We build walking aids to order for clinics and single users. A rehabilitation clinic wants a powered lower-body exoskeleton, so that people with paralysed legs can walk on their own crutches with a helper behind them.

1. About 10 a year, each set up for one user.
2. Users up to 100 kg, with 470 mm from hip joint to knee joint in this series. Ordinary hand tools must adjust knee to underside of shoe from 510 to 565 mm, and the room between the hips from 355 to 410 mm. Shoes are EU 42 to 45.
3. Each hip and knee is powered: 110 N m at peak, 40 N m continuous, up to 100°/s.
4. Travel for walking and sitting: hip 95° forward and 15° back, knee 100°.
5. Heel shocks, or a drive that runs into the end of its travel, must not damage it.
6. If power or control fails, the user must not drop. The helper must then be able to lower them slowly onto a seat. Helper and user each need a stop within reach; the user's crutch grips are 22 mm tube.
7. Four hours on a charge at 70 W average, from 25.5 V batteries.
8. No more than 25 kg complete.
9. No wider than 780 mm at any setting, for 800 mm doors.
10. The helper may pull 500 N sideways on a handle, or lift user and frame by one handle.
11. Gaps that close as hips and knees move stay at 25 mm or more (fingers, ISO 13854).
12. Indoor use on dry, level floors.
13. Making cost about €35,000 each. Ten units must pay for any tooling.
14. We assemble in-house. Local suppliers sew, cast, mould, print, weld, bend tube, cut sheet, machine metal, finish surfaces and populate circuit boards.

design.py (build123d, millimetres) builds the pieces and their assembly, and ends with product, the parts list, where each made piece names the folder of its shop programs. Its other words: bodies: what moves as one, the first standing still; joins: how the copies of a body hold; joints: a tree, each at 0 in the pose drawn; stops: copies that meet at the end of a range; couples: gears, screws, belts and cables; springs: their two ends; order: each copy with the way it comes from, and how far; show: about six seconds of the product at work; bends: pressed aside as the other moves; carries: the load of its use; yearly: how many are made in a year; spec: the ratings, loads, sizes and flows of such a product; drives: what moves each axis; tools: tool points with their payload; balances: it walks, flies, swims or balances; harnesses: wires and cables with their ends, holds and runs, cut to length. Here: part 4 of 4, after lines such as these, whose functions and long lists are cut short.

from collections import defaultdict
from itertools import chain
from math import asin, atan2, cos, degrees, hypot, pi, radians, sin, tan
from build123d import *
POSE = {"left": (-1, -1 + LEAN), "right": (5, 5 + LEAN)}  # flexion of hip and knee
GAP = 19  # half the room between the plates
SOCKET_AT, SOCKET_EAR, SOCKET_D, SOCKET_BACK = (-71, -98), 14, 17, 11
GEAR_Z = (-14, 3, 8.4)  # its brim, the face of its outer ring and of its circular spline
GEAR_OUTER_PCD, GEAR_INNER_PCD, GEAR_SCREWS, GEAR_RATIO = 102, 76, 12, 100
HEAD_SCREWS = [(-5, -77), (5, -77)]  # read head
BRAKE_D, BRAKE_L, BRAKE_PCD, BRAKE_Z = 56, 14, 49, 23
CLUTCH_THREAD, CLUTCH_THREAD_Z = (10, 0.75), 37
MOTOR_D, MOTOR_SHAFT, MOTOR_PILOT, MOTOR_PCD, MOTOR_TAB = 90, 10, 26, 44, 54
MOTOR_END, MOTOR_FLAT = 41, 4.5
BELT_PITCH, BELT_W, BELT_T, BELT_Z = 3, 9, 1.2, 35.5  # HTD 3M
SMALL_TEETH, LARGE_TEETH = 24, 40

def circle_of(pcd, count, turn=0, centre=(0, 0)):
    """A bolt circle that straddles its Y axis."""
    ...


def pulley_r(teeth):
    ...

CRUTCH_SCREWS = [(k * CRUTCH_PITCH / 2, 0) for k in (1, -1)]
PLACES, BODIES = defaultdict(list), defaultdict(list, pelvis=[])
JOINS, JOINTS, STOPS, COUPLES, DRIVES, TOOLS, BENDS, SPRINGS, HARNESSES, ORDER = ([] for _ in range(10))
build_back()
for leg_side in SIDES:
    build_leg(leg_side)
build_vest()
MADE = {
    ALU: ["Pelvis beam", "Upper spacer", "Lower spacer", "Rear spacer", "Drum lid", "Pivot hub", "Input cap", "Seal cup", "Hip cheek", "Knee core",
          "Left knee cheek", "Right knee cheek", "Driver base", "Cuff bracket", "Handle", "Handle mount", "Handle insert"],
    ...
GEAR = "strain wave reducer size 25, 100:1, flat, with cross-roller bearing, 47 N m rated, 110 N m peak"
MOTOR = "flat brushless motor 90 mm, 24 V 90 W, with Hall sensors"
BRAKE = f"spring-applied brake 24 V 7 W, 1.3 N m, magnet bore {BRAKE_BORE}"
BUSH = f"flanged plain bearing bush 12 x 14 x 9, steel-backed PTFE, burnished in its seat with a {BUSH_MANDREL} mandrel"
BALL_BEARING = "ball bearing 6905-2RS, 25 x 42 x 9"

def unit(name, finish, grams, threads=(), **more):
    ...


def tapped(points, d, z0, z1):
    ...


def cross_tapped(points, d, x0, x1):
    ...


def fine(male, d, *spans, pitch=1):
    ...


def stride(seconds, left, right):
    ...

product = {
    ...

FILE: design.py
    "pieces": {
        **{name: {"folder": name.lower().replace(" ", "_"), "material": material, "finish": finish}
           for (material, finish), names in MADE.items() for name in names},
        "Flexspline": unit(GEAR, "steel", 390),
        "Circular spline": unit(GEAR, "steel", 440, tapped(circle_of(GEAR_INNER_PCD, GEAR_SCREWS), 4, GEAR_Z[2], GEAR_Z[2] - 9)),
        "Wave generator": unit(GEAR, "steel", 80),
        "Motor stator": unit(MOTOR, "dark grey paint", 350, tapped(circle_of(MOTOR_PCD, 4), 4, GAP, GAP - 6.5)),
        "Motor rotor": unit(MOTOR, "blackened steel", 250),
        "Brake": unit(BRAKE, "zinc steel", 145, tapped(circle_of(BRAKE_PCD, 3), 3, BRAKE_Z, BRAKE_Z - 6)),
        "Brake rotor": unit(BRAKE, "blackened steel", 15),
        "Input pulley": unit("HTD 3M pulley, 40 teeth, 9 wide, bore 20 H7, counterbored 31 on both sides, hard anodised", "aluminium", 16),
        "Motor pulley": unit("HTD 3M pulley, 24 teeth, 9 wide, bore 10 H7", "aluminium", 10,
                             cross_tapped([(0, BELT_Z)], 3, pulley_r(SMALL_TEETH), MOTOR_FLAT)),
        "Friction washer": unit("friction washer 20 x 30 x 1, resin-bonded", "#5a4630 plastic", 0.7, material="phenolic laminate"),
        "Disc spring": unit("disc spring DIN 2093 C 20 x 10.2 x 0.5", "blackened steel", 0.9, material="spring steel"),
        "Clutch nut": unit("thin nut M10 x 0.75 with locking patch", "steel", 5.6, fine(False, CLUTCH_THREAD[0], (0, 5), pitch=CLUTCH_THREAD[1])),
        "Belt": unit("toothed belt HTD 357-3M-9", "black rubber", 8, material="rubber"),
        "Encoder ring": unit("absolute magnetic encoder scale 134 x 118 x 1.5", "dark grey plastic", 18),
        "Read head": unit("absolute encoder read head 5 V, PWM output", "black plastic", 4, tapped(HEAD_SCREWS, 3, GAP, GAP - 7)),
        "Red spring": unit("polyurethane buffer 36 x 10 x 50, 95 Shore A", "#7d1f35 rubber", 55, material="rubber"),
        "Key": unit("parallel key DIN 6885 A 4 x 4 x 20", "steel", 2),
        "Shaft seal": unit("radial shaft seal 20 x 26 x 4, NBR", "black rubber", 2, material="rubber"),
        "Rocker bush": unit(BUSH, "steel", 4),
        "Ankle bush": unit(BUSH, "steel", 4),
        "Hip socket": unit("M17 hybrid panel socket with potted leads, 2 power poles 63 V 20 A and 6 signal poles", "brass", 24,
                           fine(True, SOCKET_D, (0, -SOCKET_BACK), (3, 11))),
        "Hip plug": unit("M17 hybrid angled plug, 2 power poles 63 V 20 A and 6 signal poles", "#55565a plastic", 42, fine(False, SOCKET_D, (3, 12))),
        "Battery": unit("Li-ion battery pack 7S2P 25.5 V 5.7 Ah with protection board, 30 A fuse and thermistor", "#2b3f6b plastic", 720),
        "Stop button": unit("emergency stop button 22 mm, latching, 2 NC, 30 V 3 A", "#c0281e plastic", 30, fine(True, 22, (0, -9))),
        "Crutch switch": unit("handlebar stop switch for 22 mm tube, latching, 2 NC, 30 V 3 A, with coiled cord", "#c0281e plastic", 35,
                              cross_tapped(CRUTCH_SCREWS, 4, 0.5, 9)),
        "Switch clamp": unit("handlebar clamp half for 22 mm tube", "black anodised aluminium", 5),
        "Key switch": unit("key switch 16 mm, on-off-on, 2 poles, 36 V 3 A", "steel", 24, fine(True, 16, (0, -9))),
        "Charge socket": unit("DC charging socket 5.5 x 2.5, 36 V 7 A", "black plastic", 5, fine(True, 8, (0, -9))),
        "Release button": unit("momentary push button 12 mm, 1 NO, 36 V 2 A", "steel", 7, fine(True, 12, (0, -9))),
        "Stop button nut": unit("panel nut M22 x 1", "black plastic", 2, fine(False, 22, (0, 3))),
        "Key switch nut": unit("panel nut M16 x 1", "steel", 3, fine(False, 16, (0, 3))),
        "Charge socket nut": unit("panel nut M8 x 1", "steel", 1, fine(False, 8, (0, 3))),
        "Release button nut": unit("panel nut M12 x 1", "steel", 1.3, fine(False, 12, (0, 3))),
        "Socket nut": unit("panel nut M17 x 1", "brass", 4, fine(False, SOCKET_D, (0, 3))),
        "Grommet": unit("grommet 3 x 6 for a 3 mm plate", "black rubber", 0.3, material="rubber"),
        "Cable clip": unit("P-clip for 6 mm cable", "black plastic", 1, material="PA6"),
        "Cord clip": unit("P-clip for 4.8 mm cable", "black plastic", 1, material="PA6"),
        "Spacer sleeve": unit("spacer sleeve 3.2 x 6 x 12", "aluminium", 0.7),
        "Leg buckle": unit("side-release buckle for 40 mm webbing", "#4d5342 plastic", 20, material="acetal (POM)"),
        "Foot buckle": unit("side-release buckle for 25 mm webbing", "black plastic", 9, material="acetal (POM)"),
        "Chest buckle": unit("side-release buckle for 50 mm webbing", "#5f5a43 plastic", 28, material="acetal (POM)"),
        "Strap adjuster": unit("ladder lock for 40 mm webbing", "#5f5a43 plastic", 9, material="acetal (POM)"),
        "Sternum buckle": unit("side-release buckle for 25 mm webbing", "#5f5a43 plastic", 9, material="acetal (POM)"),
        "Main bearing outer": unit(BALL_BEARING, "steel", 26),
        "Main bearing inner": unit(BALL_BEARING, "steel", 16),
        "Nose bearing outer": {"bought": "BEARING 6801"},
        "Nose bearing inner": {"bought": "BEARING 6801"},
        "Tail bearing outer": {"bought": "BEARING 688"},
        "Tail bearing inner": {"bought": "BEARING 688"},
        "Rocker pin": unit("hardened dowel pin ISO 8734, 12 m6 x 50", "steel", 44),
        "Spring dowel": {"bought": "ISO2338 10x18"},
        "Ankle pin": unit("hardened dowel pin ISO 8734, 12 m6 x 40", "steel", 35),
        "Foot pin": {"bought": "ISO2338 8x16"},
        "Clocking dowel": {"bought": "ISO2338 3x8"},
        "Cheek dowel": {"bought": "ISO2338 4x40"},
        "Tilt dowel": unit("hardened dowel pin ISO 8734, 6 m6 x 24", "steel", 5),
        "Mount pin": unit("spring pin ISO 8752, 4 x 28", "blackened steel", 1.7),
        "Insert pin": unit("spring pin ISO 8752, 4 x 22", "blackened steel", 1.3),
        "Tilt bolt": {"bought": "ISO4762 M16x130"},
        "Tilt ring": unit("hardened support washer DIN 988 S 18 x 25 x 1.5", "blackened steel", 3),
        "Washer M4": {"bought": "ISO7089 M4"},
        "Screw M8x20": {"bought": "ISO4762 M8x20"},
        "Screw M8x25": {"bought": "ISO4762 M8x25"},
        "Washer M8": {"bought": "ISO7089 M8"},
        "Lid screw": {"bought": "ISO10642 M4x30"},
        "Set screw M3": {"bought": "ISO4026 M3x5"},
        "Standoff": {"bought": "STANDOFF M3x12"},  # this and the clinch nut in the hardened stainless grade that 7075 needs
        "Clinch nut": {"bought": "CLINCH M5"},
        "Screw M3x8": {"bought": "ISO7380 M3x8"},
        "Screw M3x20": {"bought": "ISO7380 M3x20"},
        "Screw M4x6": {"bought": "ISO7380 M4x6"},
        "Screw M4x8": {"bought": "ISO7380 M4x8"},
        "Screw M4x10": {"bought": "ISO7380 M4x10"},
        "Screw M4x25": {"bought": "ISO7380 M4x25"},
        "Screw M4x30": {"bought": "ISO7380 M4x30"},
        "Screw M5x12": {"bought": "ISO7380 M5x12"},
        "Screw M5x16": {"bought": "ISO7380 M5x16"},
        "Screw M6x16": {"bought": "ISO7380 M6x16"},
    },
    "bodies": BODIES,
    "joins": JOINS,
    "joints": JOINTS,
    "stops": STOPS,
    "couples": COUPLES,
    "bends": BENDS,
    "springs": SPRINGS,
    "drives": DRIVES,
    "tools": TOOLS,
    "balances": True,
    "harnesses": HARNESSES,
    "order": ORDER,
    "show": [stride(0.8, (0, 2), (28, 55)), stride(0.8, (-12, 2), (20, 6)), stride(0.8, (24, 52), (2, 4)), stride(0.8, (20, 6), (-12, 2)),
             stride(0.8, (2, 4), (24, 52)), stride(1, POSE["left"], (75, 90)), stride(1.4, *POSE.values())],
    "carries": [{"on": ["Sole-1", "Sole-2"], "newtons": 1000}],
    "spec": {"grams": 25000, "volts": 25.5, "watts": 70, "run_hours": 4,
             "loads": [{"joint": drive["joint"], "newton_metres": drive["peak"]} for drive in DRIVES]},
}
